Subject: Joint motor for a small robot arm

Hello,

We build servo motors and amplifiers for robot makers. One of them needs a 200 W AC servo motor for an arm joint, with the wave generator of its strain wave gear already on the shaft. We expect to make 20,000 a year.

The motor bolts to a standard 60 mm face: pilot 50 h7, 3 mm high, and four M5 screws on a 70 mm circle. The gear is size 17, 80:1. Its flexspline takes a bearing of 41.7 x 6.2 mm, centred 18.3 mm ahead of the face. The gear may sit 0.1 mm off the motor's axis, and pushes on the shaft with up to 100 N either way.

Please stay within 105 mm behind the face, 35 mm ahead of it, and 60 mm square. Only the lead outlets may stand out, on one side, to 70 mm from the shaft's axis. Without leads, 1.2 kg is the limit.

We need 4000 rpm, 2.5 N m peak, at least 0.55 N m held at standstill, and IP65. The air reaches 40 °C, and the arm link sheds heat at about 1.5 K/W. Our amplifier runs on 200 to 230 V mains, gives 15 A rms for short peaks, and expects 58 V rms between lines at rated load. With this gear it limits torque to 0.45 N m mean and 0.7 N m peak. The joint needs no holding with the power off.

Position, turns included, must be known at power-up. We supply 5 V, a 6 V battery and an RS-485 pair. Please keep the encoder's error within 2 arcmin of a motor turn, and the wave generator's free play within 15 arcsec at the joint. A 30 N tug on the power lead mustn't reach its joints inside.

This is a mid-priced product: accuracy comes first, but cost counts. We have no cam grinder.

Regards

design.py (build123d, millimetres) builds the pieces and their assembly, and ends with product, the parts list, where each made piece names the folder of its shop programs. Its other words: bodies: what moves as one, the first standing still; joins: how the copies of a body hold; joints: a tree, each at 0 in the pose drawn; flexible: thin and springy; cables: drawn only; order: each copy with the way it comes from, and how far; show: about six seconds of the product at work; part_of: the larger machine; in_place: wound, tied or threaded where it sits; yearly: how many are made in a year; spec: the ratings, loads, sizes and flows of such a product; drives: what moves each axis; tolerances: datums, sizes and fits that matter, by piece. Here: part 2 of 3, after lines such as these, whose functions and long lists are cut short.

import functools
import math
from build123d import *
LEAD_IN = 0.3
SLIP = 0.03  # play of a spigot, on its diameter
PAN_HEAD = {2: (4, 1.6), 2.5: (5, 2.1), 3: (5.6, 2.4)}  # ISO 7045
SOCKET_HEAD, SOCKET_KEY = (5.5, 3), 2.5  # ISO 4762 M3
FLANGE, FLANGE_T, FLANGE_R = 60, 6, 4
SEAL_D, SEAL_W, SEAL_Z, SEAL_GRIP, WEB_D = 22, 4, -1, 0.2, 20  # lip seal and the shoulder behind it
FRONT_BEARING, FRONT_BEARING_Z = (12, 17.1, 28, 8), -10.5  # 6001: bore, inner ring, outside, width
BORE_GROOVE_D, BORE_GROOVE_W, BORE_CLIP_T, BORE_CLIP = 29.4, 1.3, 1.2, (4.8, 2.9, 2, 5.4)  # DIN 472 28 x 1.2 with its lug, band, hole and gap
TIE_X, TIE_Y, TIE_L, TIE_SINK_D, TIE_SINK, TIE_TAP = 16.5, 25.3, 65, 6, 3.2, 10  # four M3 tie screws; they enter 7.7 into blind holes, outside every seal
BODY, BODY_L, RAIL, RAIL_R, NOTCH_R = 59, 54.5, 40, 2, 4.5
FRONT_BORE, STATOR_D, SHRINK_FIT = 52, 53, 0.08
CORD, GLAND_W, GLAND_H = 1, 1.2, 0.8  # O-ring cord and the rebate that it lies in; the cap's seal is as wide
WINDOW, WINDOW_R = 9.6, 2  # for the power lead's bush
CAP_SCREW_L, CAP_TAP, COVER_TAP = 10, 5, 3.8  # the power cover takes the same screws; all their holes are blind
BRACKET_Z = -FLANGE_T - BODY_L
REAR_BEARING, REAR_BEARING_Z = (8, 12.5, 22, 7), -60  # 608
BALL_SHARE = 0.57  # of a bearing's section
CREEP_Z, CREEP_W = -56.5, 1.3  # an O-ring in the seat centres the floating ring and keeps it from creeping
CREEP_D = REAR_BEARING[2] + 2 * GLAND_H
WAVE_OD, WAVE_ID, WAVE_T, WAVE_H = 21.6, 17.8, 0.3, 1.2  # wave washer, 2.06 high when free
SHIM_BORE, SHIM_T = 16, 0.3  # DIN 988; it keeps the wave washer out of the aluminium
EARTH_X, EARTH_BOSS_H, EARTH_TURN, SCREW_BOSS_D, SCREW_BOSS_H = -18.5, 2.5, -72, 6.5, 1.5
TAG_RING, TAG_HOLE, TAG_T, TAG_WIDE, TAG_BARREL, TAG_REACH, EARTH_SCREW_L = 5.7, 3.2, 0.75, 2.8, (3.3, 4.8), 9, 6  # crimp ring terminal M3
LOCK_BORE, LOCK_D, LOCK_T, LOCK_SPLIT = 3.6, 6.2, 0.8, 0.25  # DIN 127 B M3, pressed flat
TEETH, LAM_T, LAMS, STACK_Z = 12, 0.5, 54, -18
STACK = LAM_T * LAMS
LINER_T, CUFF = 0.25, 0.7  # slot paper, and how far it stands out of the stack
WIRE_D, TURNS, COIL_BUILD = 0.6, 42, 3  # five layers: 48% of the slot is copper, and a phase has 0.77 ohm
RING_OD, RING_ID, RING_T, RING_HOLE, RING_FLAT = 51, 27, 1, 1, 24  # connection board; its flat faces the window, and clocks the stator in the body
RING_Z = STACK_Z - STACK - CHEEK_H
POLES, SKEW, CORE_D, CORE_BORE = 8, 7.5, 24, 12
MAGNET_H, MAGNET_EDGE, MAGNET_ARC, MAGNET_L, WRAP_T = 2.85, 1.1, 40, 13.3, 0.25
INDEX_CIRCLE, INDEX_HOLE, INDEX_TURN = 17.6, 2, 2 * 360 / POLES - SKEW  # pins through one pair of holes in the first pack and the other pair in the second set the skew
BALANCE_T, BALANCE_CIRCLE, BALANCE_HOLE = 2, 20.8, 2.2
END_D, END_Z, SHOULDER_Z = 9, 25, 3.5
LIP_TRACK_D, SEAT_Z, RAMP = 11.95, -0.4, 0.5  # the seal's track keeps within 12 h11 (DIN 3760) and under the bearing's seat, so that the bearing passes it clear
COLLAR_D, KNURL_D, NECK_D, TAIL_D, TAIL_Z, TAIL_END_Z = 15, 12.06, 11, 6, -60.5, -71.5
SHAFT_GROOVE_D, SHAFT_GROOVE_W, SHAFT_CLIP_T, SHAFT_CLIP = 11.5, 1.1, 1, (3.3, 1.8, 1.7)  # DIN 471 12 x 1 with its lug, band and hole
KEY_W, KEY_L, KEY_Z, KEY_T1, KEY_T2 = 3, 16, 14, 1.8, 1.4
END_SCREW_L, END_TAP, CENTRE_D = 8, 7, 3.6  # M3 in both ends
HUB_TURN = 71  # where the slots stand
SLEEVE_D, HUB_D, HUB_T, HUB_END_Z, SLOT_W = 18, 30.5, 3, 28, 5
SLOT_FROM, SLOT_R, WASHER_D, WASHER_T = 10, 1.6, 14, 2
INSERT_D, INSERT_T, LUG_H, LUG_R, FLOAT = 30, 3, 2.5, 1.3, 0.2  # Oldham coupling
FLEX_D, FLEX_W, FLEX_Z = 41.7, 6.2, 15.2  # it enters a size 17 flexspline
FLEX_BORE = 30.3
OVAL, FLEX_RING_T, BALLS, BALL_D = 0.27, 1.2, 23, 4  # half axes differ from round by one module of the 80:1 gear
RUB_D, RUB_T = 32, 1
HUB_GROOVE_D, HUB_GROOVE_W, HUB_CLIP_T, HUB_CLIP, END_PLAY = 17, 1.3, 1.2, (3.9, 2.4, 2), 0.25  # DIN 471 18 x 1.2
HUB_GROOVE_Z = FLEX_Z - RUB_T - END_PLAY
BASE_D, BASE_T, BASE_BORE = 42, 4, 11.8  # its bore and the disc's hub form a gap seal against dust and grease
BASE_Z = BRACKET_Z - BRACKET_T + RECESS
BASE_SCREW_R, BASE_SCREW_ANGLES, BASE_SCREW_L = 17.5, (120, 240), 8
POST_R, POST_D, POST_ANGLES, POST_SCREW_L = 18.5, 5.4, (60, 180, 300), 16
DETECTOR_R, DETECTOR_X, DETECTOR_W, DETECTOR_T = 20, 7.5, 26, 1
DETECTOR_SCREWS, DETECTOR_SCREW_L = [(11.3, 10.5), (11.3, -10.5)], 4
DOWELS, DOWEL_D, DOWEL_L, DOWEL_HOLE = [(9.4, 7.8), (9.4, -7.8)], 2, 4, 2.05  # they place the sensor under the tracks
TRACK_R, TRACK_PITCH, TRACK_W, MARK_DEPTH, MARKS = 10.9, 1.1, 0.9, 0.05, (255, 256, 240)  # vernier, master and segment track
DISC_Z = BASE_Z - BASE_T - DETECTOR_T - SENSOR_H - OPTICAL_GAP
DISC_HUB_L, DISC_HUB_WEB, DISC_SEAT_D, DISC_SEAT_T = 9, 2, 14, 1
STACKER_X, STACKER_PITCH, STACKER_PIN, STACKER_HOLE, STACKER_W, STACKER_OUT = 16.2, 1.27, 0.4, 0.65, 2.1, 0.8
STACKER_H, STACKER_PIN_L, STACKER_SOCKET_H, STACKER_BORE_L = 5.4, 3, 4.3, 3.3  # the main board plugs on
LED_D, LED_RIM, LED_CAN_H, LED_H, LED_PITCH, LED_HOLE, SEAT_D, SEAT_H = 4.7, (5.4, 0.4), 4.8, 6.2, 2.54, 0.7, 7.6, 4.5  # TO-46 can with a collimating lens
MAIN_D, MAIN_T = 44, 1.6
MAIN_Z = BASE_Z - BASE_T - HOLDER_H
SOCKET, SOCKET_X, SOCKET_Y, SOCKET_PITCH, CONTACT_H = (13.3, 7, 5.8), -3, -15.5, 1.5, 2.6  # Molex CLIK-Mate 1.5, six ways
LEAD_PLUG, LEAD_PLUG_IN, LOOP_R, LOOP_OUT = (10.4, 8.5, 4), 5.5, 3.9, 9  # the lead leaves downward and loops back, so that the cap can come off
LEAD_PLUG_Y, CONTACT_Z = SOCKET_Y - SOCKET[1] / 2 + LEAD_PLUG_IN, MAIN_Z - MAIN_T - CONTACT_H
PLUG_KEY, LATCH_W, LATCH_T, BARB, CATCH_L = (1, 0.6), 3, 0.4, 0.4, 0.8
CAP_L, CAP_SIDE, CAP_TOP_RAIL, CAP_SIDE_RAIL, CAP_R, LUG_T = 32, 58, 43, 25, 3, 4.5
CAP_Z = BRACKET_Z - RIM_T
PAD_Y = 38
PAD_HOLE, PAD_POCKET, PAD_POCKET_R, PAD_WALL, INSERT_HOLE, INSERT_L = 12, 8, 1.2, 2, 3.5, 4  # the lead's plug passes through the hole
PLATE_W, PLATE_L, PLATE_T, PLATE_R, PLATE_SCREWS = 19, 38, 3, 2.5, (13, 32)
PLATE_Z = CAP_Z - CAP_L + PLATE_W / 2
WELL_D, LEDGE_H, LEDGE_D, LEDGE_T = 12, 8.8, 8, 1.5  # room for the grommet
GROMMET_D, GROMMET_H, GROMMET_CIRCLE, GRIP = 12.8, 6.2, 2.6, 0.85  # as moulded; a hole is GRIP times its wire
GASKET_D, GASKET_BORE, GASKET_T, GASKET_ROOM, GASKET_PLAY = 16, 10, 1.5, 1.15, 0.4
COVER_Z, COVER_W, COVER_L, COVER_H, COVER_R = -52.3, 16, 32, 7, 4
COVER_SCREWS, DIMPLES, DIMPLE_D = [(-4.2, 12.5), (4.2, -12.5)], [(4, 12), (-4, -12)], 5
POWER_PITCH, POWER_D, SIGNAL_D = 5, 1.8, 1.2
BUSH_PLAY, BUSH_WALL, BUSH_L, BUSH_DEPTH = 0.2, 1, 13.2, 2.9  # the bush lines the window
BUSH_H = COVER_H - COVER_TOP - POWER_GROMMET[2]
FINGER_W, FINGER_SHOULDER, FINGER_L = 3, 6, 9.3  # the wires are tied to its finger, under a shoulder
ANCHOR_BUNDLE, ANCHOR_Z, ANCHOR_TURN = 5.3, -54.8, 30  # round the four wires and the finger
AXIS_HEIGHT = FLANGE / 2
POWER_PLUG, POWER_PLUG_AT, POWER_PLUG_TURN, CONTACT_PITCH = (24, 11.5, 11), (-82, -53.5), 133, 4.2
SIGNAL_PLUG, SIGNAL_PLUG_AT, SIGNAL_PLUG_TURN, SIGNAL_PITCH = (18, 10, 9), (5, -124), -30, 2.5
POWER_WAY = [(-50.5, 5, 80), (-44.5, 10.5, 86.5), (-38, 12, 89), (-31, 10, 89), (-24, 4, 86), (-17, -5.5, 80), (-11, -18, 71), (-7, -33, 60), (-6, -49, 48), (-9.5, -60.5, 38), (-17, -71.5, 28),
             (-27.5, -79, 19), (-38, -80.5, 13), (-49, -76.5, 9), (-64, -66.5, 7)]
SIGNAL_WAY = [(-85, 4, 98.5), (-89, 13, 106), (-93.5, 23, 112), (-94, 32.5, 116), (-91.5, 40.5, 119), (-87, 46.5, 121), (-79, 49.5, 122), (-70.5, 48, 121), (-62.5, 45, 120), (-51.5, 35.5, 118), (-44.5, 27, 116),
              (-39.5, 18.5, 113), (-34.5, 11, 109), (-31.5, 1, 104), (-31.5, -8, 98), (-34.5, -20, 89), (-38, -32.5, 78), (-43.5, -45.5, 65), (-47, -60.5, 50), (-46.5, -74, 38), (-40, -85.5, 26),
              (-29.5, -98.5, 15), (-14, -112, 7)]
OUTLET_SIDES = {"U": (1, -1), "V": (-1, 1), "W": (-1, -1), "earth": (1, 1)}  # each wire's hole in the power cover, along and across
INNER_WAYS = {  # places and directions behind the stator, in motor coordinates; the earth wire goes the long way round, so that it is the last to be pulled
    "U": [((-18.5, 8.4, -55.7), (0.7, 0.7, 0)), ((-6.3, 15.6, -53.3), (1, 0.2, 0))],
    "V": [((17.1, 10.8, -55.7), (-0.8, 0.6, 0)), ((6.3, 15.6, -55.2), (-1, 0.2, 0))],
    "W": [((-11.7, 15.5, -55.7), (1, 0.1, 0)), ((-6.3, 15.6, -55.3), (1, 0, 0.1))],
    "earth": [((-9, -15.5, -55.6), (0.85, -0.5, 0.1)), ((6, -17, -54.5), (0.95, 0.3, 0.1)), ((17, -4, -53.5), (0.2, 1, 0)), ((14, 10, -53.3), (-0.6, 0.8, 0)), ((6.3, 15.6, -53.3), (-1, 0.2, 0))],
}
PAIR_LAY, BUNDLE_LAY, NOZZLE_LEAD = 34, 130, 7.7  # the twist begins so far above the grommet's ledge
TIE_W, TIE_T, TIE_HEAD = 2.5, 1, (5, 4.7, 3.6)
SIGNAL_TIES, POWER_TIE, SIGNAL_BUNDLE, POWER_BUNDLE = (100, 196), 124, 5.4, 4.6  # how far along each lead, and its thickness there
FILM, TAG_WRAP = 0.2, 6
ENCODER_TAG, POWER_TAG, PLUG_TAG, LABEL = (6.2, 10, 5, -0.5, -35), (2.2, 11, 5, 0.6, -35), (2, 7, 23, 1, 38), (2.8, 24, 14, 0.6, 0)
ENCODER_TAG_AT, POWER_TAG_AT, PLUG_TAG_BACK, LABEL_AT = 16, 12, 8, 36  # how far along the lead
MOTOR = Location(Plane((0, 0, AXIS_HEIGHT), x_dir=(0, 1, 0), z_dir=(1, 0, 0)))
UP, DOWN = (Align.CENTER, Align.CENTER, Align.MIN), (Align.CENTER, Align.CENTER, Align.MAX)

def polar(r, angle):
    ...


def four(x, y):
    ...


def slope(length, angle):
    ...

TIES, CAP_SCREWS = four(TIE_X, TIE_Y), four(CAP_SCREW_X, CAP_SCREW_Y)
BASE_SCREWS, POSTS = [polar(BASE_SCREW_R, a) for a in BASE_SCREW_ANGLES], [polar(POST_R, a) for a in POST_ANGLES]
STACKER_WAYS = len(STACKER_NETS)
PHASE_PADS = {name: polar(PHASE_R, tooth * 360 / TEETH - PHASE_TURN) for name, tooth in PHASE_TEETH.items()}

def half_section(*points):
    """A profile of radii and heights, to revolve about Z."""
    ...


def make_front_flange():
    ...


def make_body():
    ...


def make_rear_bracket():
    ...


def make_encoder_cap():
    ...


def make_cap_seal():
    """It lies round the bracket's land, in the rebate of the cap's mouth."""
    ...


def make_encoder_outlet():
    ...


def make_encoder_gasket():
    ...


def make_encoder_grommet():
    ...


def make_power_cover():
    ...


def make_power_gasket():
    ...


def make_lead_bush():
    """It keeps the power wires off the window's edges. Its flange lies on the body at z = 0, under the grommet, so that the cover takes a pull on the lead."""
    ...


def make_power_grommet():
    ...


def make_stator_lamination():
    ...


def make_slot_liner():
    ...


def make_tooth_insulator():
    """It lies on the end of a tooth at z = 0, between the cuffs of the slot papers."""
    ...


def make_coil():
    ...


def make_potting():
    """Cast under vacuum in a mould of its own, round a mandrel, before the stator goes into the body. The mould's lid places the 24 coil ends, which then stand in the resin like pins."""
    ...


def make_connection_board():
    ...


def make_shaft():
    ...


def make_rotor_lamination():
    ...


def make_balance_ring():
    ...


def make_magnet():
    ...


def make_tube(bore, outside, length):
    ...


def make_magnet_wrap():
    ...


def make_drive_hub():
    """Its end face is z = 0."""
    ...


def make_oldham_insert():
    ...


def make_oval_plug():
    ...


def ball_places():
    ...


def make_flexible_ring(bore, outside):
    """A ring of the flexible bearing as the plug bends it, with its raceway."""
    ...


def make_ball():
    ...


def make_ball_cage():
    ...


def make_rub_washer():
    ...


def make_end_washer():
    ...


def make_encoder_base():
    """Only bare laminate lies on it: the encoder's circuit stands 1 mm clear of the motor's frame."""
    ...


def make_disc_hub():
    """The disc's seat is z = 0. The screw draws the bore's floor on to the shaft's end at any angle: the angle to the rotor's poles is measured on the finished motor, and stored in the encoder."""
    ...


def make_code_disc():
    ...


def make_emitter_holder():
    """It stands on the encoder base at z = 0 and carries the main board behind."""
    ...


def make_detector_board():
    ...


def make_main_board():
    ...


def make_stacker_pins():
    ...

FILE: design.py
def make_board_stacker():
    with BuildPart() as bar:
        Box(STACKER_W, STACKER_WAYS * STACKER_PITCH, STACKER_H, align=DOWN)
        add(make_stacker_pins(), mode=Mode.SUBTRACT)
    return bar.part


def make_stacker_contacts():
    """They stand on the main board at z = 0."""
    with BuildPart() as contacts:
        with GridLocations(0, STACKER_PITCH, 1, STACKER_WAYS):
            Box(2 * STACKER_PIN, 2 * STACKER_PIN, STACKER_SOCKET_H, align=UP)
            Box(STACKER_PIN, STACKER_PIN, MAIN_T + STACKER_OUT, align=DOWN)
            with Locations((0, 0, STACKER_SOCKET_H)):
                Box(STACKER_PIN, STACKER_PIN, STACKER_BORE_L, align=DOWN, mode=Mode.SUBTRACT)
    return contacts.part


def make_stacker_socket():
    with BuildPart() as socket:
        Box(STACKER_W, STACKER_WAYS * STACKER_PITCH, STACKER_SOCKET_H, align=UP)
        with GridLocations(0, STACKER_PITCH, 1, STACKER_WAYS):
            Box(2 * STACKER_PIN, 2 * STACKER_PIN, STACKER_SOCKET_H, align=UP, mode=Mode.SUBTRACT)
    return socket.part


def make_emitter():
    with BuildPart() as led:
        Cylinder(LED_D / 2, LED_CAN_H, align=UP)
        Cylinder(LED_RIM[0] / 2, LED_RIM[1], align=UP)
        Cylinder(LED_D / 2 - 0.3, LED_H, align=UP)
        fillet(led.faces().sort_by(Axis.Z)[-1].edges(), LED_H - LED_CAN_H - 0.1)
        with GridLocations(0, LED_PITCH, 1, 2):
            Cylinder(0.45 / 2, MAIN_T + STACKER_OUT, align=DOWN)
    return led.part


def make_lead_socket():
    mouth = SOCKET[1] / 2
    with BuildPart() as socket:
        Box(*SOCKET, align=UP)
        with Locations((0, mouth - CATCH_L / 2, SOCKET[2])):
            Box(LATCH_W, CATCH_L, BARB, align=UP)
        with Locations((0, mouth - LEAD_PLUG_IN / 2, CONTACT_H)):
            Box(LEAD_PLUG[0], LEAD_PLUG_IN, LEAD_PLUG[2], mode=Mode.SUBTRACT)
            with Locations((LEAD_PLUG[0] / 4, 0, LEAD_PLUG[2] / 2)):
                Box(PLUG_KEY[0], LEAD_PLUG_IN, PLUG_KEY[1], mode=Mode.SUBTRACT)
    return socket.part


def make_lead_plug():
    """Keyed, with a latch that hooks behind the socket's catch."""
    rear, top, hook, under = LEAD_PLUG[1], LEAD_PLUG[2] / 2, LEAD_PLUG_IN - CATCH_L, SOCKET[2] - CONTACT_H + BARB
    with BuildPart() as plug:
        Box(*LEAD_PLUG, align=(Align.CENTER, Align.MIN, Align.CENTER))
        with Locations((LEAD_PLUG[0] / 4, 0, top)):
            Box(PLUG_KEY[0], rear, PLUG_KEY[1], align=(Align.CENTER, Align.MIN, Align.CENTER))
        with BuildSketch(Plane.YZ):
            Polygon((rear, top), (rear, under + LATCH_T), (hook - 1, under + LATCH_T), (hook - 1, under), (hook, under - BARB), (hook, under), (rear - LATCH_T, under), (rear - LATCH_T, top), align=None)
        extrude(amount=LATCH_W / 2, both=True)
    return plug.part


# ---------------------------------------------------------------- standard parts

def make_pan_screw(d, length):
    across, high = PAN_HEAD[d]
    with BuildPart() as screw:
        Cylinder(across / 2, high, align=UP)
        fillet(screw.faces().sort_by(Axis.Z)[-1].edges(), 0.55 * high)
        Cylinder(d / 2, length, align=DOWN)
        chamfer(screw.faces().sort_by(Axis.Z)[0].edges(), 0.12 * d)
        with BuildSketch(Plane.XY.offset(high)):
            Rectangle(d, 0.22 * d)
            Rectangle(0.22 * d, d)
        extrude(amount=-0.6 * high, mode=Mode.SUBTRACT)
    return screw.part


def make_socket_screw(length):
    across, high = SOCKET_HEAD
    with BuildPart() as screw:
        Cylinder(across / 2, high, align=UP)
        Cylinder(3 / 2, length, align=DOWN)
        chamfer(screw.faces().sort_by(Axis.Z)[0].edges() + screw.faces().sort_by(Axis.Z)[-1].edges(), LEAD_IN)
        with BuildSketch(Plane.XY.offset(high)):
            RegularPolygon(SOCKET_KEY / 2, 6, major_radius=False)
        extrude(amount=-0.55 * high, mode=Mode.SUBTRACT)
    return screw.part


def ball_track(bore, outside, width, play=0):
    """The ring that a bearing's balls sweep."""
    return Pos(0, 0, width / 2) * Torus((bore + outside) / 4, BALL_SHARE * (outside - bore) / 4 - play, mode=Mode.PRIVATE)


def make_inner_ring(bore, ring, outside, width):
    with BuildPart() as inner:
        add(make_tube(bore, ring, width))
        chamfer(inner.edges().filter_by(GeomType.CIRCLE).sort_by(SortBy.RADIUS)[:2], LEAD_IN)
        add(ball_track(bore, outside, width), mode=Mode.SUBTRACT)
    return inner.part


def make_outer_ring(bore, ring, outside, width):
    """With its balls, and its two seals, which lie a little below the ring's faces."""
    seal, lip, r = outside / 2 - (outside - bore) / 8, ring / 2 + 0.1, outside / 2
    with BuildPart() as outer:
        revolve(half_section((lip, 0.3), (seal, 0.3), (seal, 0), (r - LEAD_IN, 0), (r, LEAD_IN), (r, width - LEAD_IN), (r - LEAD_IN, width), (seal, width), (seal, width - 0.3), (lip, width - 0.3)), Axis.Z)
        add(ball_track(bore, outside, width, SLIP / 2))
    return outer.part


def make_bore_circlip():
    outer, (lug, band, hole, gap) = BORE_GROOVE_D / 2, BORE_CLIP
    reach, across = outer - lug + hole, gap / 2 + hole
    turn = math.asin(across / reach)
    with BuildPart() as ring:
        with BuildSketch() as flat:
            Circle(outer + band)
            with Locations((0, -0.2 * band)):
                Circle(outer - 0.8 * band, mode=Mode.SUBTRACT)
            with Locations(Rot(0, 0, math.degrees(turn))):
                with Locations((-gap / 4, -outer)):
                    Rectangle(2 * hole + gap / 2, 2 * lug)
            mirror(about=Plane.YZ)
            Circle(outer, mode=Mode.INTERSECT)
            Rectangle(gap, 2 * outer, align=(Align.CENTER, Align.MAX), mode=Mode.SUBTRACT)
            fillet(flat.vertices(), 0.2 * band)
            with Locations(*[(side * across, -reach * math.cos(turn)) for side in (-1, 1)]):
                Circle(hole / 2, mode=Mode.SUBTRACT)
        extrude(amount=BORE_CLIP_T)
    return ring.part


def make_shaft_circlip(groove, thick, lug, band, hole):
    inner, gap, wide = groove / 2, 2 * hole - 0.2, 2 * hole
    across = gap / 2 + wide / 2
    with BuildPart() as ring:
        with BuildSketch() as flat:
            with Locations((0, 0.2 * band)):
                Circle(inner + 0.8 * band)
            with Locations((-across, -0.6 * inner), (across, -0.6 * inner)):
                Rectangle(wide, inner + lug, align=(Align.CENTER, Align.MAX))
            Circle(inner + lug, mode=Mode.INTERSECT)
            Circle(inner, mode=Mode.SUBTRACT)
            Rectangle(gap, inner + 2 * lug, align=(Align.CENTER, Align.MAX), mode=Mode.SUBTRACT)
            fillet(flat.vertices(), 0.15 * band)
            down = math.sqrt((inner + lug - hole) ** 2 - across**2)
            with Locations((-across, -down), (across, -down)):
                Circle(hole / 2, mode=Mode.SUBTRACT)
        extrude(amount=thick)
    return ring.part


def make_wave_washer():
    wave = (WAVE_H - WAVE_T) / 2
    rims = [Edge.make_spline([(*polar(d / 2, a), wave + wave * math.cos(math.radians(3 * a))) for a in range(0, 360, 10)], periodic=True) for d in (WAVE_ID, WAVE_OD)]
    with BuildPart() as washer:
        extrude(Face.make_surface_from_curves(*rims), amount=WAVE_T, dir=(0, 0, 1))
    return washer.part


def make_shaft_seal():
    """Its lip and spring face outward, toward the gear's grease."""
    r, outer, w = LIP_TRACK_D / 2, SEAL_D / 2, SEAL_W
    with BuildPart() as seal:
        revolve(half_section((outer - 0.3, 0), (outer, 0.4), (outer, w - 0.3), (outer - 0.3, w), (outer - 1.3, w), (outer - 1.3, 1.2), (r + 1.6, 1.2), (r + 1.3, 2), (r + 1.8, 2.6), (r + 1.8, 3.5), (r + 0.6, 3.6),
                             (r - SEAL_GRIP, 2.8), (r + 0.6, 1.1), (r + 0.9, 0)), Axis.Z)
    return seal.part


def make_o_ring(inside, outside):
    """In the middle of a groove between these diameters."""
    with BuildPart() as ring:
        Torus((inside + outside) / 4, CORD / 2)
    return ring.part


def make_dowel():
    with BuildPart() as dowel:
        Cylinder(DOWEL_D / 2, DOWEL_L, align=UP)
        chamfer(dowel.edges().filter_by(GeomType.CIRCLE), 0.2)
    return dowel.part


def make_shim_ring():
    return make_tube(SHIM_BORE, REAR_BEARING[2], SHIM_T)


def make_lock_washer():
    with BuildPart() as washer:
        add(make_tube(LOCK_BORE, LOCK_D, LOCK_T))
        with Locations(Location((LOCK_D / 2, 0, LOCK_T / 2), (30, 0, 0))):
            Box(LOCK_D / 2, LOCK_SPLIT, 4 * LOCK_T, mode=Mode.SUBTRACT)
    return washer.part


def make_key():
    with BuildPart() as key:
        with BuildSketch():
            SlotOverall(KEY_L, KEY_W)
        extrude(amount=KEY_W)
        chamfer(key.faces().sort_by(Axis.Z)[0].edges() + key.faces().sort_by(Axis.Z)[-1].edges(), 0.2)
    return key.part


def make_insert():
    with BuildPart() as insert:
        Cylinder(INSERT_HOLE / 2, INSERT_L, align=DOWN)
        Hole(2.5 / 2)
    return insert.part


def make_earth_tag():
    barrel, long = TAG_BARREL
    with BuildPart() as tag:
        with BuildSketch():
            Circle(TAG_RING / 2)
            Rectangle(TAG_REACH - long + 0.5, TAG_WIDE, align=(Align.MIN, Align.CENTER))
            Circle(TAG_HOLE / 2, mode=Mode.SUBTRACT)
        extrude(amount=TAG_T)
        with BuildSketch(Plane.YZ.offset(TAG_REACH)):
            with Locations((0, barrel / 2)):
                Circle(barrel / 2)
                Circle(POWER_D / 2, mode=Mode.SUBTRACT)
        extrude(amount=-long)
    return tag.part


def make_cable_plug(length, wide, high, columns, pitch):
    """A latching plug for crimped contacts in two rows: the wires enter at x = 0, and it lies on z = 0."""
    nose = 0.45 * length
    with BuildPart() as plug:
        with Locations((length / 2, 0, high / 2)):
            Box(length, wide, high - 1)
        with Locations((length - nose / 2, 0, high / 2)):
            Box(nose, wide + 1, high)
        fillet(plug.edges().filter_by(Axis.X), 0.6)
        with Locations((length - 0.65 * nose, 0, high)):  # key
            Box(0.45 * nose, 0.7 * wide, 1.4, align=UP)
        with BuildSketch(Plane.XY.offset(0.25 * high)):  # latch
            Polygon((0.4 * length, -wide / 2 - 2), (0.4 * length, -wide / 2 - 3.4), (0.55 * length, -wide / 2 - 3.8), (0.8 * length, -wide / 2 - 3), (length - 0.5, -wide / 2), (0.72 * length, -wide / 2),
                    (0.66 * length, -wide / 2 - 2), align=None)
        extrude(amount=0.5 * high, dir=(0, 0, 1))
        with BuildSketch(Plane.YZ.offset(length)):
            with Locations((0, high / 2)):
                with GridLocations(pitch, pitch, columns, 2):
                    Rectangle(0.75 * pitch, 0.75 * pitch)
        extrude(amount=-nose, mode=Mode.SUBTRACT)
    return plug.part


def make_cable_tie(bundle):
    """Closed round a bundle along Z, its head toward X and its tail cut flush."""
    r, (long, wide, high) = bundle / 2, TIE_HEAD
    with BuildPart() as tie:
        with Locations((r + high / 2, r + TIE_T / 2, 0)):
            Box(high, long, wide)
            fillet(tie.edges().filter_by(Axis.X), long / 5)
            fillet(tie.faces().sort_by(Axis.X)[-1].edges(), TIE_T / 3)
            Box(high, 2 * TIE_T, TIE_W + 0.6, mode=Mode.SUBTRACT)
            Box(high, TIE_T, TIE_W)
        with BuildSketch():
            Circle(r + TIE_T)
            Rectangle(r + TIE_T, r + TIE_T, align=Align.MIN)
            Circle(r, mode=Mode.SUBTRACT)
            Rectangle(r, r, align=Align.MIN, mode=Mode.SUBTRACT)
        extrude(amount=TIE_W / 2, both=True)
    return tie.part


def make_flag(wire, wide, length, curl, skew):
    """A strip of film stuck round a wire along Z; its flag stands out toward X, askew, and curls."""
    root, rise = wire / 2 + FILM / 2, slope(length, skew)
    with BuildPart() as flag:
        with BuildSketch():
            with BuildLine():
                SagittaArc((root, 0), (root + length, 0), curl)
                offset(amount=FILM / 2, side=Side.BOTH, kind=Kind.ARC)
            make_face()
        extrude(amount=wide + length, both=True)
        with BuildSketch(Plane.XZ):
            Polygon((root, -wide / 2), (root + length, rise - wide / 2), (root + length, rise + wide / 2), (root, wide / 2), align=None)
        extrude(amount=length, both=True, mode=Mode.INTERSECT)
        Cylinder(wire / 2 + FILM, min(wide, TAG_WRAP))
        Cylinder(wire / 2, 2 * wide, mode=Mode.SUBTRACT)
    return flag.part


# ---------------------------------------------------------------- places

def at(z, x=0, y=0, turn=0):
    return MOTOR * Pos(x, y, z) * Rot(0, 0, turn)


def rearward(z, x=0, y=0, turn=0):
    return at(z, x, y, turn) * Rot(0, 180, 0)


def on_top(z, y, along=0, across=0):
    return Pos(z + along, across, AXIS_HEIGHT + y)


def world(x, y, z):
    return Vector(z, x, AXIS_HEIGHT + y)


def way(x, y, z):
    return Vector(z, x, y).normalized()


# ---------------------------------------------------------------- leads

STEP = 4  # between the points of a wire


def middle_line(start, points, plug_at, plug_turn, plug):
    """Place, direction and two cross directions at each step of a lead, from its outlet to its plug."""
    heading = Vector(polar(1, plug_turn))
    line = Edge.make_spline([start, *map(Vector, points), Vector(*plug_at, plug[2] / 2)], [Vector(0, 0, 1), heading], scale=False)
    count, across, frames = round(line.length / STEP), Vector(1, 0, 0), []
    for k in range(count + 1):
        along = line % (k / count)
        across = (across - along * across.dot(along)).normalized()
        frames.append(Plane(line @ (k / count), x_dir=across, z_dir=along))
    return frames


def eased(table, s):
    """The value at s of a table of (distance, value)."""
    for (a, u), (b, v) in zip(table, table[1:]):
        if s <= b:
            return u + (v - u) * (1 - math.cos(math.pi * (s - a) / (b - a))) / 2
    return table[-1][1]


def strand(frames, offset):
    """Points and directions of one wire, offset(s) from the middle of its lead."""
    points = [frame.from_local_coords(offset(k * STEP)) for k, frame in enumerate(frames)]
    ways = [frames[0].z_dir, *[(b - a).normalized() for a, b in zip(points, points[2:])], frames[-1].z_dir]
    return list(zip(points, ways))


POWER_LINE = middle_line(Vector(COVER_Z, 0, AXIS_HEIGHT + BODY / 2 + COVER_H), POWER_WAY, POWER_PLUG_AT, POWER_PLUG_TURN, POWER_PLUG)
SIGNAL_LINE = middle_line(Vector(PLATE_Z, 0, AXIS_HEIGHT + PAD_Y + LEDGE_H + LEDGE_T + NOZZLE_LEAD), SIGNAL_WAY, SIGNAL_PLUG_AT, SIGNAL_PLUG_TURN, SIGNAL_PLUG)


def power_strand(x, y):
    """The wire that leaves the outlet on the side x (along the shaft) and y (across)."""
    end, tight = (len(POWER_LINE) - 1) * STEP, (POWER_BUNDLE - POWER_D) / 2 - 0.05
    spread = [(0, POWER_PITCH / 2**0.5), (32, 1.8), (68, 3.4), (POWER_TIE - 6, tight), (end - 40, tight), (end, CONTACT_PITCH / 2**0.5)]
    last = POWER_LINE[-1].to_local_coords(POWER_LINE[-1].origin + Vector(0, 0, 1))
    twist = [(0, 0), (44, -14), (96, 0), (end - 48, 80), (end, math.degrees(math.atan2(last.Y, last.X)))]
    return strand(POWER_LINE, lambda s: Vector(polar(eased(spread, s), math.degrees(math.atan2(y, x)) + eased(twist, s))))


def signal_strand(pair, side):
    """One wire of a twisted pair, or with side 0 the pair's middle."""
    end, tight = (len(SIGNAL_LINE) - 1) * STEP, SIGNAL_BUNDLE / 2 - SIGNAL_D - 0.05
    start, half = polar(GROMMET_CIRCLE, 30)
    spread = [(0, start), (12, tight), (24, tight), (44, 3.2), (56, 3.2), (SIGNAL_TIES[0] - 10, tight), (SIGNAL_TIES[0] + 6, tight), (156, 2.3), (SIGNAL_TIES[1] - 6, tight), (end - 20, tight), (end, start)]
    apart = [(0, half), (12, SIGNAL_D / 2), (end - 16, SIGNAL_D / 2), (end, half)]

    def offset(s):
        bundle, lay = pair * 120 + 360 * max(s - 56, 0) / BUNDLE_LAY, 90 + 360 * max(s - 8, 0) / PAIR_LAY
        return Vector(polar(eased(spread, s), bundle)) + Vector(polar(side * eased(apart, s), pair * 120 + lay))
    return strand(SIGNAL_LINE, offset)


def on_lead(points, s, toward):
    """The place of a tie or tag, s along a lead or wire, with its head or flag toward that side."""
    place, along = points[round(s / STEP)]
    return Location(Plane(place, x_dir=Vector(toward) - along * along.dot(Vector(toward)), z_dir=along))


def power_wire(x, y, inside, finish):
    finger = COVER_Z - (WINDOW - BUSH_PLAY) / 2 + BUSH_WALL
    anchor = (y * POWER_D / 2, ANCHOR_Y, finger + POWER_D + x * POWER_D / 2)
    gate = (y * POWER_PITCH / 2, BODY / 2 + BUSH_H, COVER_Z + x * POWER_PITCH / 2)
    run = [(world(*p), way(*d)) for p, d in [*inside, (anchor, (0, 1, 0)), (gate, (0, 1, 0))]] + power_strand(x, y)
    return {"d": POWER_D, "finish": finish, "through": [["frame", list(p), list(d)] for p, d in run]}


def signal_wire(pair, side, pin):
    x, y = polar(GROMMET_CIRCLE, pair * 120 + side * 30)
    middle = Vector(SOCKET_X + (3.5 - pin) * SOCKET_PITCH, LEAD_PLUG_Y - LEAD_PLUG[1], CONTACT_Z - LOOP_R)
    loop = [(middle + Vector(0, -s, c) * LOOP_R, (0, -c, -s)) for c, s in (polar(1, a) for a in range(0, 181, 30))]
    rise = [(p, (0, 1, 0)) for p in ((middle.X + LOOP_OUT, 0, middle.Z - LOOP_R), (y, PAD_Y - PAD_POCKET, PLATE_Z + x))]
    run = [(world(*p), way(*d)) for p, d in loop + rise] + signal_strand(pair, side)
    return {"d": SIGNAL_D, "finish": "blue plastic" if side > 0 else "white plastic", "through": [["frame", list(p), list(d)] for p, d in run]}


ANCHOR_Y = BODY / 2 - FINGER_SHOULDER - TIE_W / 2
EARTH_BARREL = tuple(Vector(EARTH_X, 0, BRACKET_Z + EARTH_BOSS_H + TAG_BARREL[0] / 2) + Vector(polar(TAG_REACH - 1, EARTH_TURN))), (*polar(1, EARTH_TURN), 0)
TOOTH_ANGLES = [k * 360 / TEETH for k in range(TEETH)]
MAGNET_PLACES = [(row, HUB_TURN + row * SKEW + k * 360 / POLES) for row in (0, 1) for k in range(POLES)]
SIGNAL_MIDDLE, POWER_MIDDLE = ([(frame.origin, frame.z_dir) for frame in line] for line in (SIGNAL_LINE, POWER_LINE))

if __name__ == "__main__":
    stator_lamination, tooth_insulator, coil, rotor_lamination = make_stator_lamination(), make_tooth_insulator(), make_coil(), make_rotor_lamination()
    magnet, balance_ring, insert, tie_screw, end_screw = make_magnet(), make_balance_ring(), make_insert(), make_socket_screw(TIE_L), make_socket_screw(END_SCREW_L)
    long_m3, short_m25, long_m25, short_m2 = make_pan_screw(3, CAP_SCREW_L), make_pan_screw(2.5, BASE_SCREW_L), make_pan_screw(2.5, POST_SCREW_L), make_pan_screw(2, DETECTOR_SCREW_L)
    slot_liner, ball, dowel = make_slot_liner(), make_ball(), make_dowel()
    signal_tie, label = make_cable_tie(SIGNAL_BUNDLE), make_flag(*LABEL)
    plate_screws = four(PLATE_SCREWS[0] / 2, PLATE_SCREWS[1] / 2)
    assembly = Compound(children=[
        at(-FLANGE_T) * make_body(),  # Body-1
        at(0) * make_front_flange(),  # Front flange-1
        at(BRACKET_Z) * make_rear_bracket(),  # Rear bracket-1
        *[at(-TIE_SINK, x, y) * tie_screw for x, y in TIES],  # Tie screw, thread lock
        at(-FLANGE_T - GLAND_H / 2) * make_o_ring(FRONT_BORE, FRONT_BORE + 2 * GLAND_W),  # Front O-ring-1
        at(BRACKET_Z + GLAND_H / 2) * make_o_ring(STATOR_D, STATOR_D + 2 * GLAND_W),  # Rear O-ring-1
        at(SEAL_Z) * make_shaft_seal(),  # Shaft seal-1
        at(FRONT_BEARING_Z) * make_outer_ring(*FRONT_BEARING),  # Front bearing outer ring-1

        at(FRONT_BEARING_Z) * make_inner_ring(*FRONT_BEARING),  # Front bearing inner ring-1
        at(FRONT_BEARING_Z - BORE_CLIP_T) * make_bore_circlip(),  # Bore circlip-1
        at(FRONT_BEARING_Z + FRONT_BEARING[3]) * make_shaft_circlip(SHAFT_GROOVE_D, SHAFT_CLIP_T, *SHAFT_CLIP),  # Shaft circlip-1
        at(REAR_BEARING_Z) * make_outer_ring(*REAR_BEARING),  # Rear bearing outer ring-1
        at(REAR_BEARING_Z) * make_inner_ring(*REAR_BEARING),  # Rear bearing inner ring-1
        at(CREEP_Z) * make_o_ring(REAR_BEARING[2], CREEP_D),  # Bearing O-ring-1
        at(REAR_BEARING_Z - WAVE_H) * make_wave_washer(),  # Wave washer-1
        at(REAR_BEARING_Z - WAVE_H - SHIM_T) * make_shim_ring(),  # Shim ring-1
        at(BRACKET_Z + EARTH_BOSS_H, EARTH_X, turn=EARTH_TURN) * make_earth_tag(),  # Earth tag-1
        at(BRACKET_Z + EARTH_BOSS_H + TAG_T, EARTH_X) * make_lock_washer(),  # Earth lock washer-1
        at(BRACKET_Z + EARTH_BOSS_H + TAG_T + LOCK_T, EARTH_X) * make_pan_screw(3, EARTH_SCREW_L),  # Earth screw-1
        *[at(STACK_Z - (k + 1) * LAM_T, turn=a) * stator_lamination for a in TOOTH_ANGLES for k in range(LAMS)],  # Stator lamination
        *[place * tooth_insulator for a in TOOTH_ANGLES for place in (at(STACK_Z, turn=a), at(STACK_Z - STACK, turn=a) * Rot(180, 0, 0))],  # Tooth insulator
        *[at(STACK_Z - STACK / 2, turn=a) * Rot(flip, 0, 0) * slot_liner for a in TOOTH_ANGLES for flip in (0, 180)],  # Slot liner
        *[at(STACK_Z - STACK / 2, turn=a) * coil for a in TOOTH_ANGLES],  # Stator coil
        at(STACK_Z - STACK / 2) * make_potting(),  # Stator potting-1
        rearward(RING_Z) * make_connection_board(),  # Connection board-1
        at(0, turn=HUB_TURN) * make_shaft(),  # Shaft-1
        *[at(STACK_Z - (k + 1) * LAM_T, turn=HUB_TURN - INDEX_TURN * (k >= LAMS // 2)) * rotor_lamination for k in range(LAMS)],  # Rotor lamination
        *[at(z, turn=HUB_TURN) * balance_ring for z in (STACK_Z, STACK_Z - STACK - BALANCE_T)],  # Balance ring
        *[at(STACK_Z - (row + 0.5) * STACK / 2, turn=a) * magnet for row, a in MAGNET_PLACES],  # Rotor magnet
        at(STACK_Z - STACK - BALANCE_T) * make_magnet_wrap(),  # Rotor wrap-1
        at(KEY_Z, turn=HUB_TURN) * Pos(END_D / 2 - KEY_T1, 0, 0) * Rot(0, 90, 0) * make_key(),  # Key-1
        at(HUB_END_Z, turn=HUB_TURN) * make_drive_hub(),  # Drive hub-1
        at(HUB_END_Z - HUB_T - INSERT_T, turn=HUB_TURN) * make_oldham_insert(),  # Oldham insert-1
        at(FLEX_Z, turn=HUB_TURN) * make_oval_plug(),  # Oval plug-1
        at(FLEX_Z, turn=HUB_TURN) * make_flexible_ring(FLEX_BORE, FLEX_BORE + 2 * FLEX_RING_T),  # Flexible bearing inner ring-1
        at(FLEX_Z, turn=HUB_TURN) * make_flexible_ring(FLEX_D - 2 * FLEX_RING_T, FLEX_D),  # Flexible bearing outer ring-1
        *[at(FLEX_Z, turn=HUB_TURN) * Pos(place) * ball for place in ball_places()],  # Flexible bearing ball
        at(FLEX_Z, turn=HUB_TURN) * make_ball_cage(),  # Ball cage-1
        at(FLEX_Z - RUB_T) * make_rub_washer(),  # Rub washer-1
        at(HUB_GROOVE_Z - HUB_CLIP_T, turn=-60) * make_shaft_circlip(HUB_GROOVE_D, HUB_CLIP_T, *HUB_CLIP),  # Hub circlip-1
        at(HUB_END_Z - WASHER_T) * make_end_washer(),  # End washer-1
        at(HUB_END_Z) * end_screw,  # Hub screw, thread lock-1
        at(BASE_Z) * make_encoder_base(),  # Encoder base-1
        *[rearward(BASE_Z - BASE_T, x, y) * short_m25 for x, y in BASE_SCREWS],  # Base screw, thread lock
        *[at(BASE_Z - BASE_T - DETECTOR_T, x, y) * dowel for x, y in DOWELS],  # Detector dowel
        rearward(BASE_Z - BASE_T) * make_detector_board(),  # Detector board-1
        *[rearward(BASE_Z - BASE_T - DETECTOR_T, x, y) * short_m2 for x, y in DETECTOR_SCREWS],  # Detector screw, thread lock
        at(BASE_Z - BASE_T - DETECTOR_T, STACKER_X) * make_board_stacker(),  # Board stacker-1
        at(BASE_Z - BASE_T - DETECTOR_T, STACKER_X) * make_stacker_pins(),  # Stacker pins-1
        at(DISC_Z) * make_disc_hub(),  # Disc hub-1
        at(DISC_Z) * make_code_disc(),  # Encoder code disc-1
        rearward(TAIL_END_Z - DISC_HUB_WEB) * end_screw,  # Disc screw, thread lock-1
        at(BASE_Z - BASE_T) * make_emitter_holder(),  # Emitter holder-1
        rearward(MAIN_Z) * make_main_board(),  # Encoder main board-1
        at(MAIN_Z, TRACK_R) * make_emitter(),  # Emitter-1
        at(MAIN_Z, STACKER_X) * make_stacker_socket(),  # Stacker socket-1
        at(MAIN_Z, STACKER_X) * make_stacker_contacts(),  # Stacker contacts-1
        rearward(MAIN_Z - MAIN_T, SOCKET_X, SOCKET_Y, 180) * make_lead_socket(),  # Lead socket-1
        rearward(CONTACT_Z, SOCKET_X, LEAD_PLUG_Y, 180) * make_lead_plug(),  # Lead plug-1
        *[rearward(MAIN_Z - MAIN_T, x, y) * long_m25 for x, y in POSTS],  # Board screw, thread lock
        at(CAP_Z - GASKET_ROOM / 2) * make_cap_seal(),  # Cap seal-1
        at(CAP_Z) * make_encoder_cap(),  # Encoder cap-1
        *[rearward(CAP_Z - LUG_T, x, y) * long_m3 for x, y in CAP_SCREWS],  # Cap screw, thread lock
        *[on_top(PLATE_Z, PAD_Y, x, y) * insert for x, y in plate_screws],  # Threaded insert
        on_top(PLATE_Z, PAD_Y) * make_encoder_gasket(),  # Encoder gasket-1
        on_top(PLATE_Z, PAD_Y + LEDGE_H - GROMMET_H) * make_encoder_grommet(),  # Encoder grommet-1
        on_top(PLATE_Z, PAD_Y) * make_encoder_outlet(),  # Encoder outlet-1
        *[on_top(PLATE_Z, PAD_Y + PLATE_T, x, y) * short_m25 for x, y in plate_screws],  # Outlet screw, thread lock
        on_top(COVER_Z, BODY / 2) * make_power_gasket(),  # Power gasket-1
        on_top(COVER_Z, BODY / 2) * make_lead_bush(),  # Lead bush-1
        on_top(ANCHOR_Z, ANCHOR_Y) * Rot(0, 0, -90 - ANCHOR_TURN) * make_cable_tie(ANCHOR_BUNDLE),  # Anchor tie-1
        on_top(COVER_Z, BODY / 2 + BUSH_H) * make_power_grommet(),  # Power grommet-1
        on_top(COVER_Z, BODY / 2) * make_power_cover(),  # Power cover-1
        *[on_top(COVER_Z, BODY / 2 + COVER_H, x, y) * long_m3 for x, y in COVER_SCREWS],  # Cover screw, thread lock
        Pos(*POWER_PLUG_AT) * Rot(0, 0, POWER_PLUG_TURN) * make_cable_plug(*POWER_PLUG, 2, CONTACT_PITCH),  # Power plug-1
        Pos(*SIGNAL_PLUG_AT) * Rot(0, 0, SIGNAL_PLUG_TURN) * make_cable_plug(*SIGNAL_PLUG, 3, SIGNAL_PITCH),  # Encoder plug-1
        *[on_lead(SIGNAL_MIDDLE, s, toward) * signal_tie for s, toward in zip(SIGNAL_TIES, ((1, 1, -1), (1, 0, -1)))],  # Encoder lead tie
        on_lead(POWER_MIDDLE, POWER_TIE, (1, 0.6, -0.8)) * make_cable_tie(POWER_BUNDLE),  # Power lead tie-1
        on_lead(SIGNAL_MIDDLE, ENCODER_TAG_AT, (1, 0.1, 0)) * make_flag(*ENCODER_TAG),  # Encoder outlet tag-1
        on_lead(power_strand(-1, 1), POWER_TAG_AT, (-1, -0.2, 0)) * make_flag(*POWER_TAG),  # Power outlet tag-1
        on_lead(power_strand(1, -1), (len(POWER_LINE) - 1) * STEP - PLUG_TAG_BACK, (-1, -1, 0.1)) * make_flag(*PLUG_TAG),  # Plug tag-1
        *[on_lead(signal_strand(pair, 0), LABEL_AT, toward) * label for pair, toward in ((1, (-1, -0.4, 0)), (0, (0.05, 0.4, -1)))],  # Lead label
    ])


def copies(name, count):
    return [f"{name}-{k + 1}" for k in range(count)]


def put(what, toward=None, travel=20):
    step = {"put": [what] if isinstance(what, str) else what}
    return {**step, "from": list(toward), "travel": travel} if toward else step


FRONT, REAR, ABOVE, BELOW = (1, 0, 0), (-1, 0, 0), (0, 0, 1), (0, 0, -1)
STATOR_LAMS, ROTOR_LAMS, MAGNETS = copies("Stator lamination", TEETH * LAMS), copies("Rotor lamination", LAMS), copies("Rotor magnet", 2 * POLES)
STACKS = [STATOR_LAMS[k * LAMS:(k + 1) * LAMS] for k in range(TEETH)]
PACKS = [ROTOR_LAMS[:LAMS // 2], ROTOR_LAMS[LAMS // 2:]]
INSULATORS, LINERS, COILS = copies("Tooth insulator", 2 * TEETH), copies("Slot liner", 2 * TEETH), copies("Stator coil", TEETH)
FLEX_BALLS = copies("Flexible bearing ball", BALLS)
STACKER = f"board stacking pin header 1x{STACKER_WAYS}, 1.27 mm pitch, body {STACKER_H} high"
STACKER_SOCKET = f"pin header, female 1x{STACKER_WAYS}, 1.27 mm pitch, {STACKER_SOCKET_H} mm high"
FLEXIBLE_BEARING = "flexible ball bearing for strain wave gear 17, 30.3 x 41.7 x 6.2"

product = {
    "name": "AC servo motor 200 W for a robot arm joint, with encoder and wave generator",
    "yearly": 20000,
    "part_of": "six-axis robot arm",
    "pieces": {
        "Body": {"folder": "body", "material": "aluminium 6063-T6", "finish": "gloss black paint", "inside": "aluminium"},
        "Front flange": {"folder": "front_flange", "material": "aluminium A380", "finish": "black paint", "inside": "aluminium"},  # its pilot and seats are masked and stay bright
        "Rear bracket": {"folder": "rear_bracket", "material": "aluminium A380", "finish": "black paint", "inside": "aluminium"},
        "Stator lamination": {"folder": "stator_lamination", "material": "electrical steel M400-50A", "finish": "grey steel"},
        "Tooth insulator": {"folder": "tooth_insulator", "material": "PPS-GF40", "finish": "#e6dcc0 plastic"},
        "Connection board": {"folder": "connection_board", "material": "FR4", "finish": "green plastic"},
        "Shaft": {"folder": "shaft", "material": "steel C45", "finish": "bright steel"},
        "Rotor lamination": {"folder": "rotor_lamination", "material": "electrical steel M400-50A", "finish": "grey steel"},
        "Balance ring": {"folder": "balance_ring", "material": "brass C260", "finish": "brass"},
        "Drive hub": {"folder": "drive_hub", "material": "steel C45", "finish": "bright steel"},
        "Oldham insert": {"folder": "oldham_insert", "material": "sintered steel", "finish": "blackened steel"},
        "Oval plug": {"folder": "oval_plug", "material": "steel C45", "finish": "bright steel"},
        "Rub washer": {"folder": "rub_washer", "material": "stainless steel 304", "finish": "stainless steel"},
        "End washer": {"folder": "end_washer", "material": "steel C45", "finish": "blackened steel"},
        "Encoder base": {"folder": "encoder_base", "material": "aluminium 6061-T6", "finish": "aluminium"},
        "Disc hub": {"folder": "disc_hub", "material": "stainless steel 303", "finish": "stainless steel"},
        "Emitter holder": {"folder": "emitter_holder", "material": "PBT-GF30 V0", "finish": "black plastic"},
        "Detector board": {"folder": "detector_board", "material": "FR4", "finish": "green plastic"},
        "Encoder main board": {"folder": "main_board", "material": "FR4", "finish": "green plastic"},
        "Encoder cap": {"folder": "encoder_cap", "material": "PBT-GF30 V0", "finish": "#e8283c plastic"},
        "Cap seal": {"folder": "cap_seal", "material": "rubber NBR", "finish": "black rubber"},
        "Encoder outlet": {"folder": "encoder_outlet", "material": "PBT-GF30 V0", "finish": "black plastic"},
        "Encoder gasket": {"folder": "encoder_gasket", "material": "rubber NBR", "finish": "black rubber"},
        "Encoder grommet": {"folder": "encoder_grommet", "material": "rubber NBR", "finish": "black rubber"},
        "Power cover": {"folder": "power_cover", "material": "PBT-GF30 V0", "finish": "black plastic"},
        "Power gasket": {"folder": "power_gasket", "material": "rubber NBR", "finish": "black rubber"},
        "Power grommet": {"folder": "power_grommet", "material": "rubber NBR", "finish": "black rubber"},
        "Lead bush": {"folder": "lead_bush", "material": "PBT-GF30 V0", "finish": "black plastic"},
        "Slot liner": {"bought": f"aramid slot insulation paper {LINER_T} mm, class H, creased and cut from the roll by the winder", "material": "aramid paper", "finish": "#e8dfc4 plastic", "grams": 0.09},
        "Stator coil": {"bought": f"enamelled copper wire {WIRE_D} mm, class F, {TURNS} turns wound on the tooth", "material": "copper", "finish": "copper", "grams": 7.9},
        "Stator potting": {"bought": "two-part epoxy potting resin, class F", "material": "epoxy resin", "finish": "clear", "grams": 13},  # with what soaks into the coils
        "Rotor magnet": {"bought": f"NdFeB arc magnet N45SH, 9 x {MAGNET_H} x {MAGNET_L}, nickel plated", "material": "NdFeB", "finish": "nickel", "grams": 2.1},
        "Rotor wrap": {"bought": "aramid cord in resin, wound over the magnets", "material": "aramid", "finish": "#c9a83a plastic", "grams": 1},
        "Front bearing outer ring": {"bought": "BEARING 6001"},
        "Front bearing inner ring": {"bought": "BEARING 6001"},
        "Rear bearing outer ring": {"bought": "BEARING 608"},
        "Rear bearing inner ring": {"bought": "BEARING 608"},
        "Wave washer": {"bought": "wave spring washer for bearing 608, 21.6 x 17.8 x 0.3, 30 N", "material": "spring steel", "finish": "bright steel", "grams": 0.28, "flexible": True},
        "Shim ring": {"bought": "shim ring 16 x 22 x 0.3, steel, DIN 988", "material": "steel", "finish": "bright steel", "grams": 0.42},
        "Bore circlip": {"bought": "bore circlip DIN 472 28 x 1.2, groove 29.4 x 1.3", "material": "spring steel", "finish": "blackened spring steel", "grams": 1.8},
        "Shaft circlip": {"bought": "shaft circlip DIN 471 12 x 1, groove 11.5 x 1.1", "material": "spring steel", "finish": "blackened spring steel", "grams": 0.5},
        "Hub circlip": {"bought": "shaft circlip DIN 471 18 x 1.2, groove 17 x 1.3", "material": "spring steel", "finish": "blackened spring steel", "grams": 1.1},
        "Shaft seal": {"bought": "rotary shaft seal 12 x 22 x 4, FKM", "material": "rubber FKM", "finish": "black rubber", "grams": 2.4},
        "Front O-ring": {"bought": "ORING 52x1", "material": "rubber NBR"},
        "Rear O-ring": {"bought": "ORING 53x1", "material": "rubber NBR"},
        "Bearing O-ring": {"bought": "ORING 22x1", "material": "rubber FKM"},
        "Detector dowel": {"bought": f"ISO2338 {DOWEL_D}x{DOWEL_L}"},
        "Key": {"bought": "parallel key DIN6885 A 3 x 3 x 16, steel C45", "material": "steel C45", "finish": "bright steel", "grams": 1.1},
        "Flexible bearing inner ring": {"bought": FLEXIBLE_BEARING, "material": "bearing steel", "finish": "bright steel", "grams": 5.3},
        "Flexible bearing outer ring": {"bought": FLEXIBLE_BEARING, "material": "bearing steel", "finish": "bright steel", "grams": 6.8},
        "Flexible bearing ball": {"bought": FLEXIBLE_BEARING, "material": "bearing steel", "finish": "bright steel", "grams": 0.26},
        "Ball cage": {"bought": FLEXIBLE_BEARING, "material": "PA66", "finish": "#34301f plastic", "grams": 1.2},
        "Encoder code disc": {"bought": "chrome-on-glass nonius encoder disc 26 x 11.6 x 1, 256/255/240 lines, for iC-PN2656", "material": "glass", "finish": "clear", "grams": 1.1},
        "Emitter": {"bought": "infrared encoder LED iC-TL85, TO-46 with collimating lens, 850 nm, 50 mA", "material": "steel, glass", "finish": "nickel", "grams": 0.3},
        "Board stacker": {"bought": STACKER, "material": "PA66", "finish": "black plastic", "grams": 0.27},
        "Stacker pins": {"bought": STACKER, "material": "brass, gold flash", "finish": "gold", "grams": 0.2},
        "Stacker socket": {"bought": STACKER_SOCKET, "material": "PA66", "finish": "black plastic", "grams": 0.17},
        "Stacker contacts": {"bought": STACKER_SOCKET, "material": "phosphor bronze, gold flash", "finish": "gold", "grams": 0.2},
        "Lead socket": {"bought": "board socket Molex CLIK-Mate 502585-0670, 6 pins, 2 A", "material": "PA66", "finish": "#ece4cc plastic", "grams": 0.6},
        "Lead plug": {"bought": "crimp plug Molex CLIK-Mate 502578-0600, 6 pins, 2 A", "material": "PBT", "finish": "white plastic", "grams": 0.5},
        "Power plug": {"bought": "latching power plug, 4 crimp contacts, 4.2 mm pitch, 600 V 13 A", "material": "PA66", "finish": "black plastic", "grams": 4},
        "Encoder plug": {"bought": "latching signal plug, 6 crimp contacts, 2.5 mm pitch, 3 A", "material": "PA66", "finish": "black plastic", "grams": 2},
        "Earth tag": {"bought": "crimp ring terminal M3, bare, 0.5-1.5 mm2", "material": "copper, tinned", "finish": "tinned", "grams": 0.42},
        "Earth lock washer": {"bought": "spring lock washer M3, DIN 127 B, 3.1 x 6.2 x 0.8", "material": "zinc steel", "finish": "zinc steel", "grams": 0.114},
        "Threaded insert": {"bought": "INSERT M2.5x4"},
        "Tie screw, thread lock": {"bought": f"ISO4762 M3x{TIE_L}", "finish": "blackened steel"},
        "Hub screw, thread lock": {"bought": f"ISO4762 M3x{END_SCREW_L}", "finish": "blackened steel"},
        "Disc screw, thread lock": {"bought": f"ISO4762 M3x{END_SCREW_L}", "finish": "blackened steel"},
        "Earth screw": {"bought": f"ISO7045 M3x{EARTH_SCREW_L}"},
        "Cap screw, thread lock": {"bought": f"ISO7045 M3x{CAP_SCREW_L}", "finish": "blackened steel"},
        "Cover screw, thread lock": {"bought": f"ISO7045 M3x{CAP_SCREW_L}", "finish": "nickel"},
        "Outlet screw, thread lock": {"bought": f"ISO7045 M2.5x{BASE_SCREW_L}", "finish": "blackened steel"},
        "Base screw, thread lock": {"bought": f"ISO7045 M2.5x{BASE_SCREW_L}", "finish": "blackened steel"},
        "Board screw, thread lock": {"bought": f"ISO7045 M2.5x{POST_SCREW_L}"},
        "Detector screw, thread lock": {"bought": f"ISO7045 M2x{DETECTOR_SCREW_L}"},
        **{name: {"bought": "cable tie 2.5 x 100, nylon, 80 N", "material": "PA66", "finish": "#dcdccb plastic", "grams": 0.2, "flexible": True} for name in ("Encoder lead tie", "Power lead tie")},
        "Anchor tie": {"bought": "cable tie 2.5 x 100, PA46 for 150 C, 80 N", "material": "PA46", "finish": "#dcdccb plastic", "grams": 0.2, "flexible": True},
        **{name: {"bought": "self-adhesive flag tag, orange", "material": "PET", "finish": "#f5a81e plastic", "grams": 0.05, "flexible": True} for name in ("Encoder outlet tag", "Power outlet tag", "Plug tag")},
        "Lead label": {"bought": "self-adhesive flag label, white", "material": "PET", "finish": "#d2d0cc plastic", "grams": 0.1, "flexible": True},
    },
    "bodies": {
        "frame": ["Body-1"],
        "rotor": ["Shaft-1", *ROTOR_LAMS, *MAGNETS, *copies("Balance ring", 2), "Rotor wrap-1", "Front bearing inner ring-1", "Rear bearing inner ring-1", "Shaft circlip-1", "Key-1", "Drive hub-1",
                  "Oldham insert-1", "Oval plug-1", "Flexible bearing inner ring-1", *FLEX_BALLS, "Ball cage-1", "Rub washer-1", "Hub circlip-1", "End washer-1", "Hub screw, thread lock-1", "Disc hub-1",
                  "Encoder code disc-1", "Disc screw, thread lock-1"],
        "flexible ring": ["Flexible bearing outer ring-1"],
    },
    "joins": [
        *[[a, b, "glue"] for stack in (*STACKS, *PACKS) for a, b in zip(stack, stack[1:])],  # bonding varnish, cured in the heated stacking chute of the die
        *[[name, "Stator potting-1", "glue"] for name in (*COILS, *INSULATORS, *LINERS, *[stack[0] for stack in STACKS])],
        ["Body-1", "Stator potting-1", "glue"],
        *[[name, "Connection board-1", "solder"] for name in COILS],
        *[[name, "Shaft-1", "press"] for name in (*ROTOR_LAMS, *copies("Balance ring", 2), "Front bearing inner ring-1", "Rear bearing inner ring-1")],
        *[[name, ROTOR_LAMS[(2 * row + 1) * LAMS // 4], "glue"] for name, (row, _) in zip(MAGNETS, MAGNET_PLACES)],
        *[["Rotor wrap-1", name, "glue"] for name in copies("Balance ring", 2)],
        ["Front bearing outer ring-1", "Front flange-1", "glue"],  # retaining compound for 150 C: the warm seat can't let go, and the gear's thrust doesn't reach the circlip's play
        ["Shaft seal-1", "Front flange-1", "press"], *[[name, "Encoder base-1", "press"] for name in copies("Detector dowel", 2)], ["Anchor tie-1", "Lead bush-1", "tie"],
        ["Bore circlip-1", "Front flange-1", "snap"], ["Shaft circlip-1", "Shaft-1", "snap"], ["Hub circlip-1", "Drive hub-1", "snap"],
        ["Flexible bearing inner ring-1", "Oval plug-1", "press"], ["Encoder code disc-1", "Disc hub-1", "glue"],
        ["Stacker pins-1", "Detector board-1", "solder"], *[[name, "Encoder main board-1", "solder"] for name in ("Stacker contacts-1", "Emitter-1", "Lead socket-1")],
        ["Lead plug-1", "Lead socket-1", "snap"],
        *[[name, "Encoder cap-1", "press"] for name in copies("Threaded insert", 4)],  # knurled, and pressed in hot, so that the plastic flows round them; drawn plain
    ],
    "joints": [{"name": "shaft", "type": "hinge", "on": "frame", "moves": "rotor", "at": [0, 0, AXIS_HEIGHT], "axis": list(FRONT)},
               # In the arm the outer ring stays with the flexspline, and the oval runs round in it; out of the arm the balls drag it along. It is drawn as it is bent at rest
               {"name": "flexible bearing", "type": "hinge", "on": "rotor", "moves": "flexible ring", "at": [FLEX_Z + FLEX_W / 2, 0, AXIS_HEIGHT], "axis": list(FRONT)}],
    # These are the motor's own ratings. The amplifier guards the winding by its current over time, and holds an axis with a size 17, 80:1 gear to 0.45 N m mean and 0.7 N m peak.
    "drives": [{"joint": "shaft", "by": ["Stator coil-1", "Rotor magnet-1"], "rated": 0.65, "peak": 2.5, "speed": 24000, "brake": False}],
    # Supply: amplifier, driver and stop circuit stand in the robot's controller; the leads end at their plugs.
    # DC link: 283 to 325 V inside the amplifier, rectified from 200 to 230 V mains; the amplifier pulses it on to the phases and controls their current.
    # U, V, W: 58 V rms between lines (82 V peak) and 2.3 A rms at 4000 rpm, 3 A at stall and 13 A at peak torque, from the amplifier through the power plug and three grey 0.5 mm2 wires to the connection board; four coils a phase, in star.
    # Earth: the green-yellow wire from the power plug to the crimped tag on the rear bracket. All four wires are tied to the bush inside the window.
    # 5 V, 60 mA from the controller, 6 V, about 0.1 mA from its battery, and RS-485 data: one twisted pair each, from the encoder plug to the main board.
    # 4.7 V behind a diode, or 4.25 V from the battery's regulator: through a switch and the stacker, the sensor, which sets the emitter's current. 3.3 V from that: controller and transceiver.
    "cables": [
        *[power_wire(*OUTLET_SIDES[phase], [((*pad, RING_Z - RING_T), (0, 0, -1)), *INNER_WAYS[phase]], "#6f7068 plastic") for phase, pad in PHASE_PADS.items()],
        power_wire(*OUTLET_SIDES["earth"], [EARTH_BARREL, *INNER_WAYS["earth"]], "#b4c022 plastic"),
        *[signal_wire(pair, side, pin) for pin, (pair, side) in enumerate([(1, -1), (1, 1), (0, 1), (0, -1), (2, -1), (2, 1)], 1)],
    ],
    "order": [
        # Each stack leaves the die as one bonded block; its sheets are listed singly
        *[{"group": f"tooth {k + 1}", "steps": [put(stack[0]), *[put(name, REAR, 2) for name in stack[1:]], put(LINERS[2 * k], way(*polar(1, a + 90), 0), 10), put(LINERS[2 * k + 1], way(*polar(1, a - 90), 0), 10),
                                                put(INSULATORS[2 * k], FRONT), put(INSULATORS[2 * k + 1], REAR), {"put": [COILS[k]], "in_place": "wound"}]} for k, (stack, a) in enumerate(zip(STACKS, TOOTH_ANGLES))],
        {"group": "stator", "steps": [put("@tooth 1"), *[put(f"@tooth {k + 1}", REAR, 45) for k in range(1, TEETH)], {"put": ["Stator potting-1"], "in_place": "poured"}, put("Connection board-1", REAR)]},
        *[{"group": f"rotor pack {k}", "steps": [put(pack[0]), *[put(name, REAR, 2) for name in pack[1:]]]} for k, pack in enumerate(PACKS, 1)],
        {"group": "rotor", "steps": [put("Shaft-1"), *[put(name, REAR, 60) for name in ("Balance ring-1", "@rotor pack 1", "@rotor pack 2", "Balance ring-2")],
                                     *[put(name, way(*polar(1, a), 0), 10) for name, (_, a) in zip(MAGNETS, MAGNET_PLACES)], {"put": ["Rotor wrap-1"], "in_place": "wound"},
                                     put(["Rear bearing inner ring-1", "Rear bearing outer ring-1"], REAR, 25)]},
        {"group": "front end", "steps": [put("Front flange-1"), put(["Front bearing outer ring-1", "Front bearing inner ring-1"], REAR), put("Bore circlip-1", REAR), put("@rotor", REAR, 45),
                                         put("Shaft circlip-1", FRONT, 35), put("Shaft seal-1", FRONT, 35), put("Front O-ring-1", REAR, 70)]},
        {"group": "rear end", "steps": [put("Rear bracket-1"), *[put(f"{name}-1", FRONT) for name in ("Earth tag", "Earth lock washer", "Earth screw", "Shim ring", "Wave washer", "Bearing O-ring", "Rear O-ring")]]},
        {"group": "detector", "steps": [put("Detector board-1"), put(["Board stacker-1", "Stacker pins-1"], REAR)]},
        {"group": "base", "steps": [put("Encoder base-1"), put(copies("Detector dowel", 2), REAR)]},
        {"group": "main board", "steps": [put("Encoder main board-1"), put("Lead socket-1", REAR), put("Emitter-1", FRONT), put(["Stacker socket-1", "Stacker contacts-1"], FRONT)]},
        {"group": "cap", "steps": [put("Encoder cap-1"), put(copies("Threaded insert", 4), ABOVE)]},
        # Each lead is made up on the bench: its wires are drawn through grommet and outlet, crimped at both ends and tested. The inner plug and the earth tag pass through their holes in cap and bush.
        {"group": "encoder lead", "steps": [put("Encoder outlet-1"), put("Encoder grommet-1", BELOW), put("Encoder plug-1", ABOVE, 5)]},
        {"group": "power lead", "steps": [put("Power cover-1"), put("Power grommet-1", BELOW), put("Power plug-1", ABOVE, 5)]},
        {"group": "cam", "steps": [put("Oval plug-1"), put(["Flexible bearing inner ring-1", "Flexible bearing outer ring-1", *FLEX_BALLS, "Ball cage-1"], REAR)]},
        {"group": "wave generator", "steps": [put("Drive hub-1"), *[put(name, REAR, 30) for name in ("Oldham insert-1", "@cam", "Rub washer-1", "Hub circlip-1")]]},
        put("Body-1"), put("@stator", REAR, 50), put("Power gasket-1", ABOVE), put("Lead bush-1", ABOVE), put("@power lead", ABOVE), put(copies("Cover screw, thread lock", 2), ABOVE),
        {"put": ["Anchor tie-1"], "in_place": "tied"},  # the phases are soldered through the open rear end; the earth wire reaches the bracket while that is held beside the body
        put("@front end", FRONT, 70), put("@rear end", REAR, 25), put(copies("Tie screw, thread lock", 4), FRONT, 70),
        put("@base", REAR), put(copies("Base screw, thread lock", 2), REAR), put("@detector", REAR), put(copies("Detector screw, thread lock", 2), REAR), put("Disc hub-1", REAR), put("Disc screw, thread lock-1", REAR),
        put("Encoder code disc-1", REAR),  # under a microscope, with the shaft turning in its bearings, it is pushed until its ring runs true within 0.005; then UV light cures its adhesive
        put("Emitter holder-1", REAR), put("@main board", REAR), put(copies("Board screw, thread lock", 3), REAR), put("Lead plug-1", BELOW, 7),
        put("Cap seal-1", REAR, 30), put("@cap", REAR, 35), put(copies("Cap screw, thread lock", 4), REAR, 45), put("Encoder gasket-1", ABOVE), put("@encoder lead", ABOVE), put(copies("Outlet screw, thread lock", 4), ABOVE),
        put("Key-1", way(*polar(1, HUB_TURN), 0), 10), put("@wave generator", FRONT, 30), put("End washer-1", FRONT), put("Hub screw, thread lock-1", FRONT),
        {"put": [*copies("Encoder lead tie", 2), "Power lead tie-1"], "in_place": "tied"},
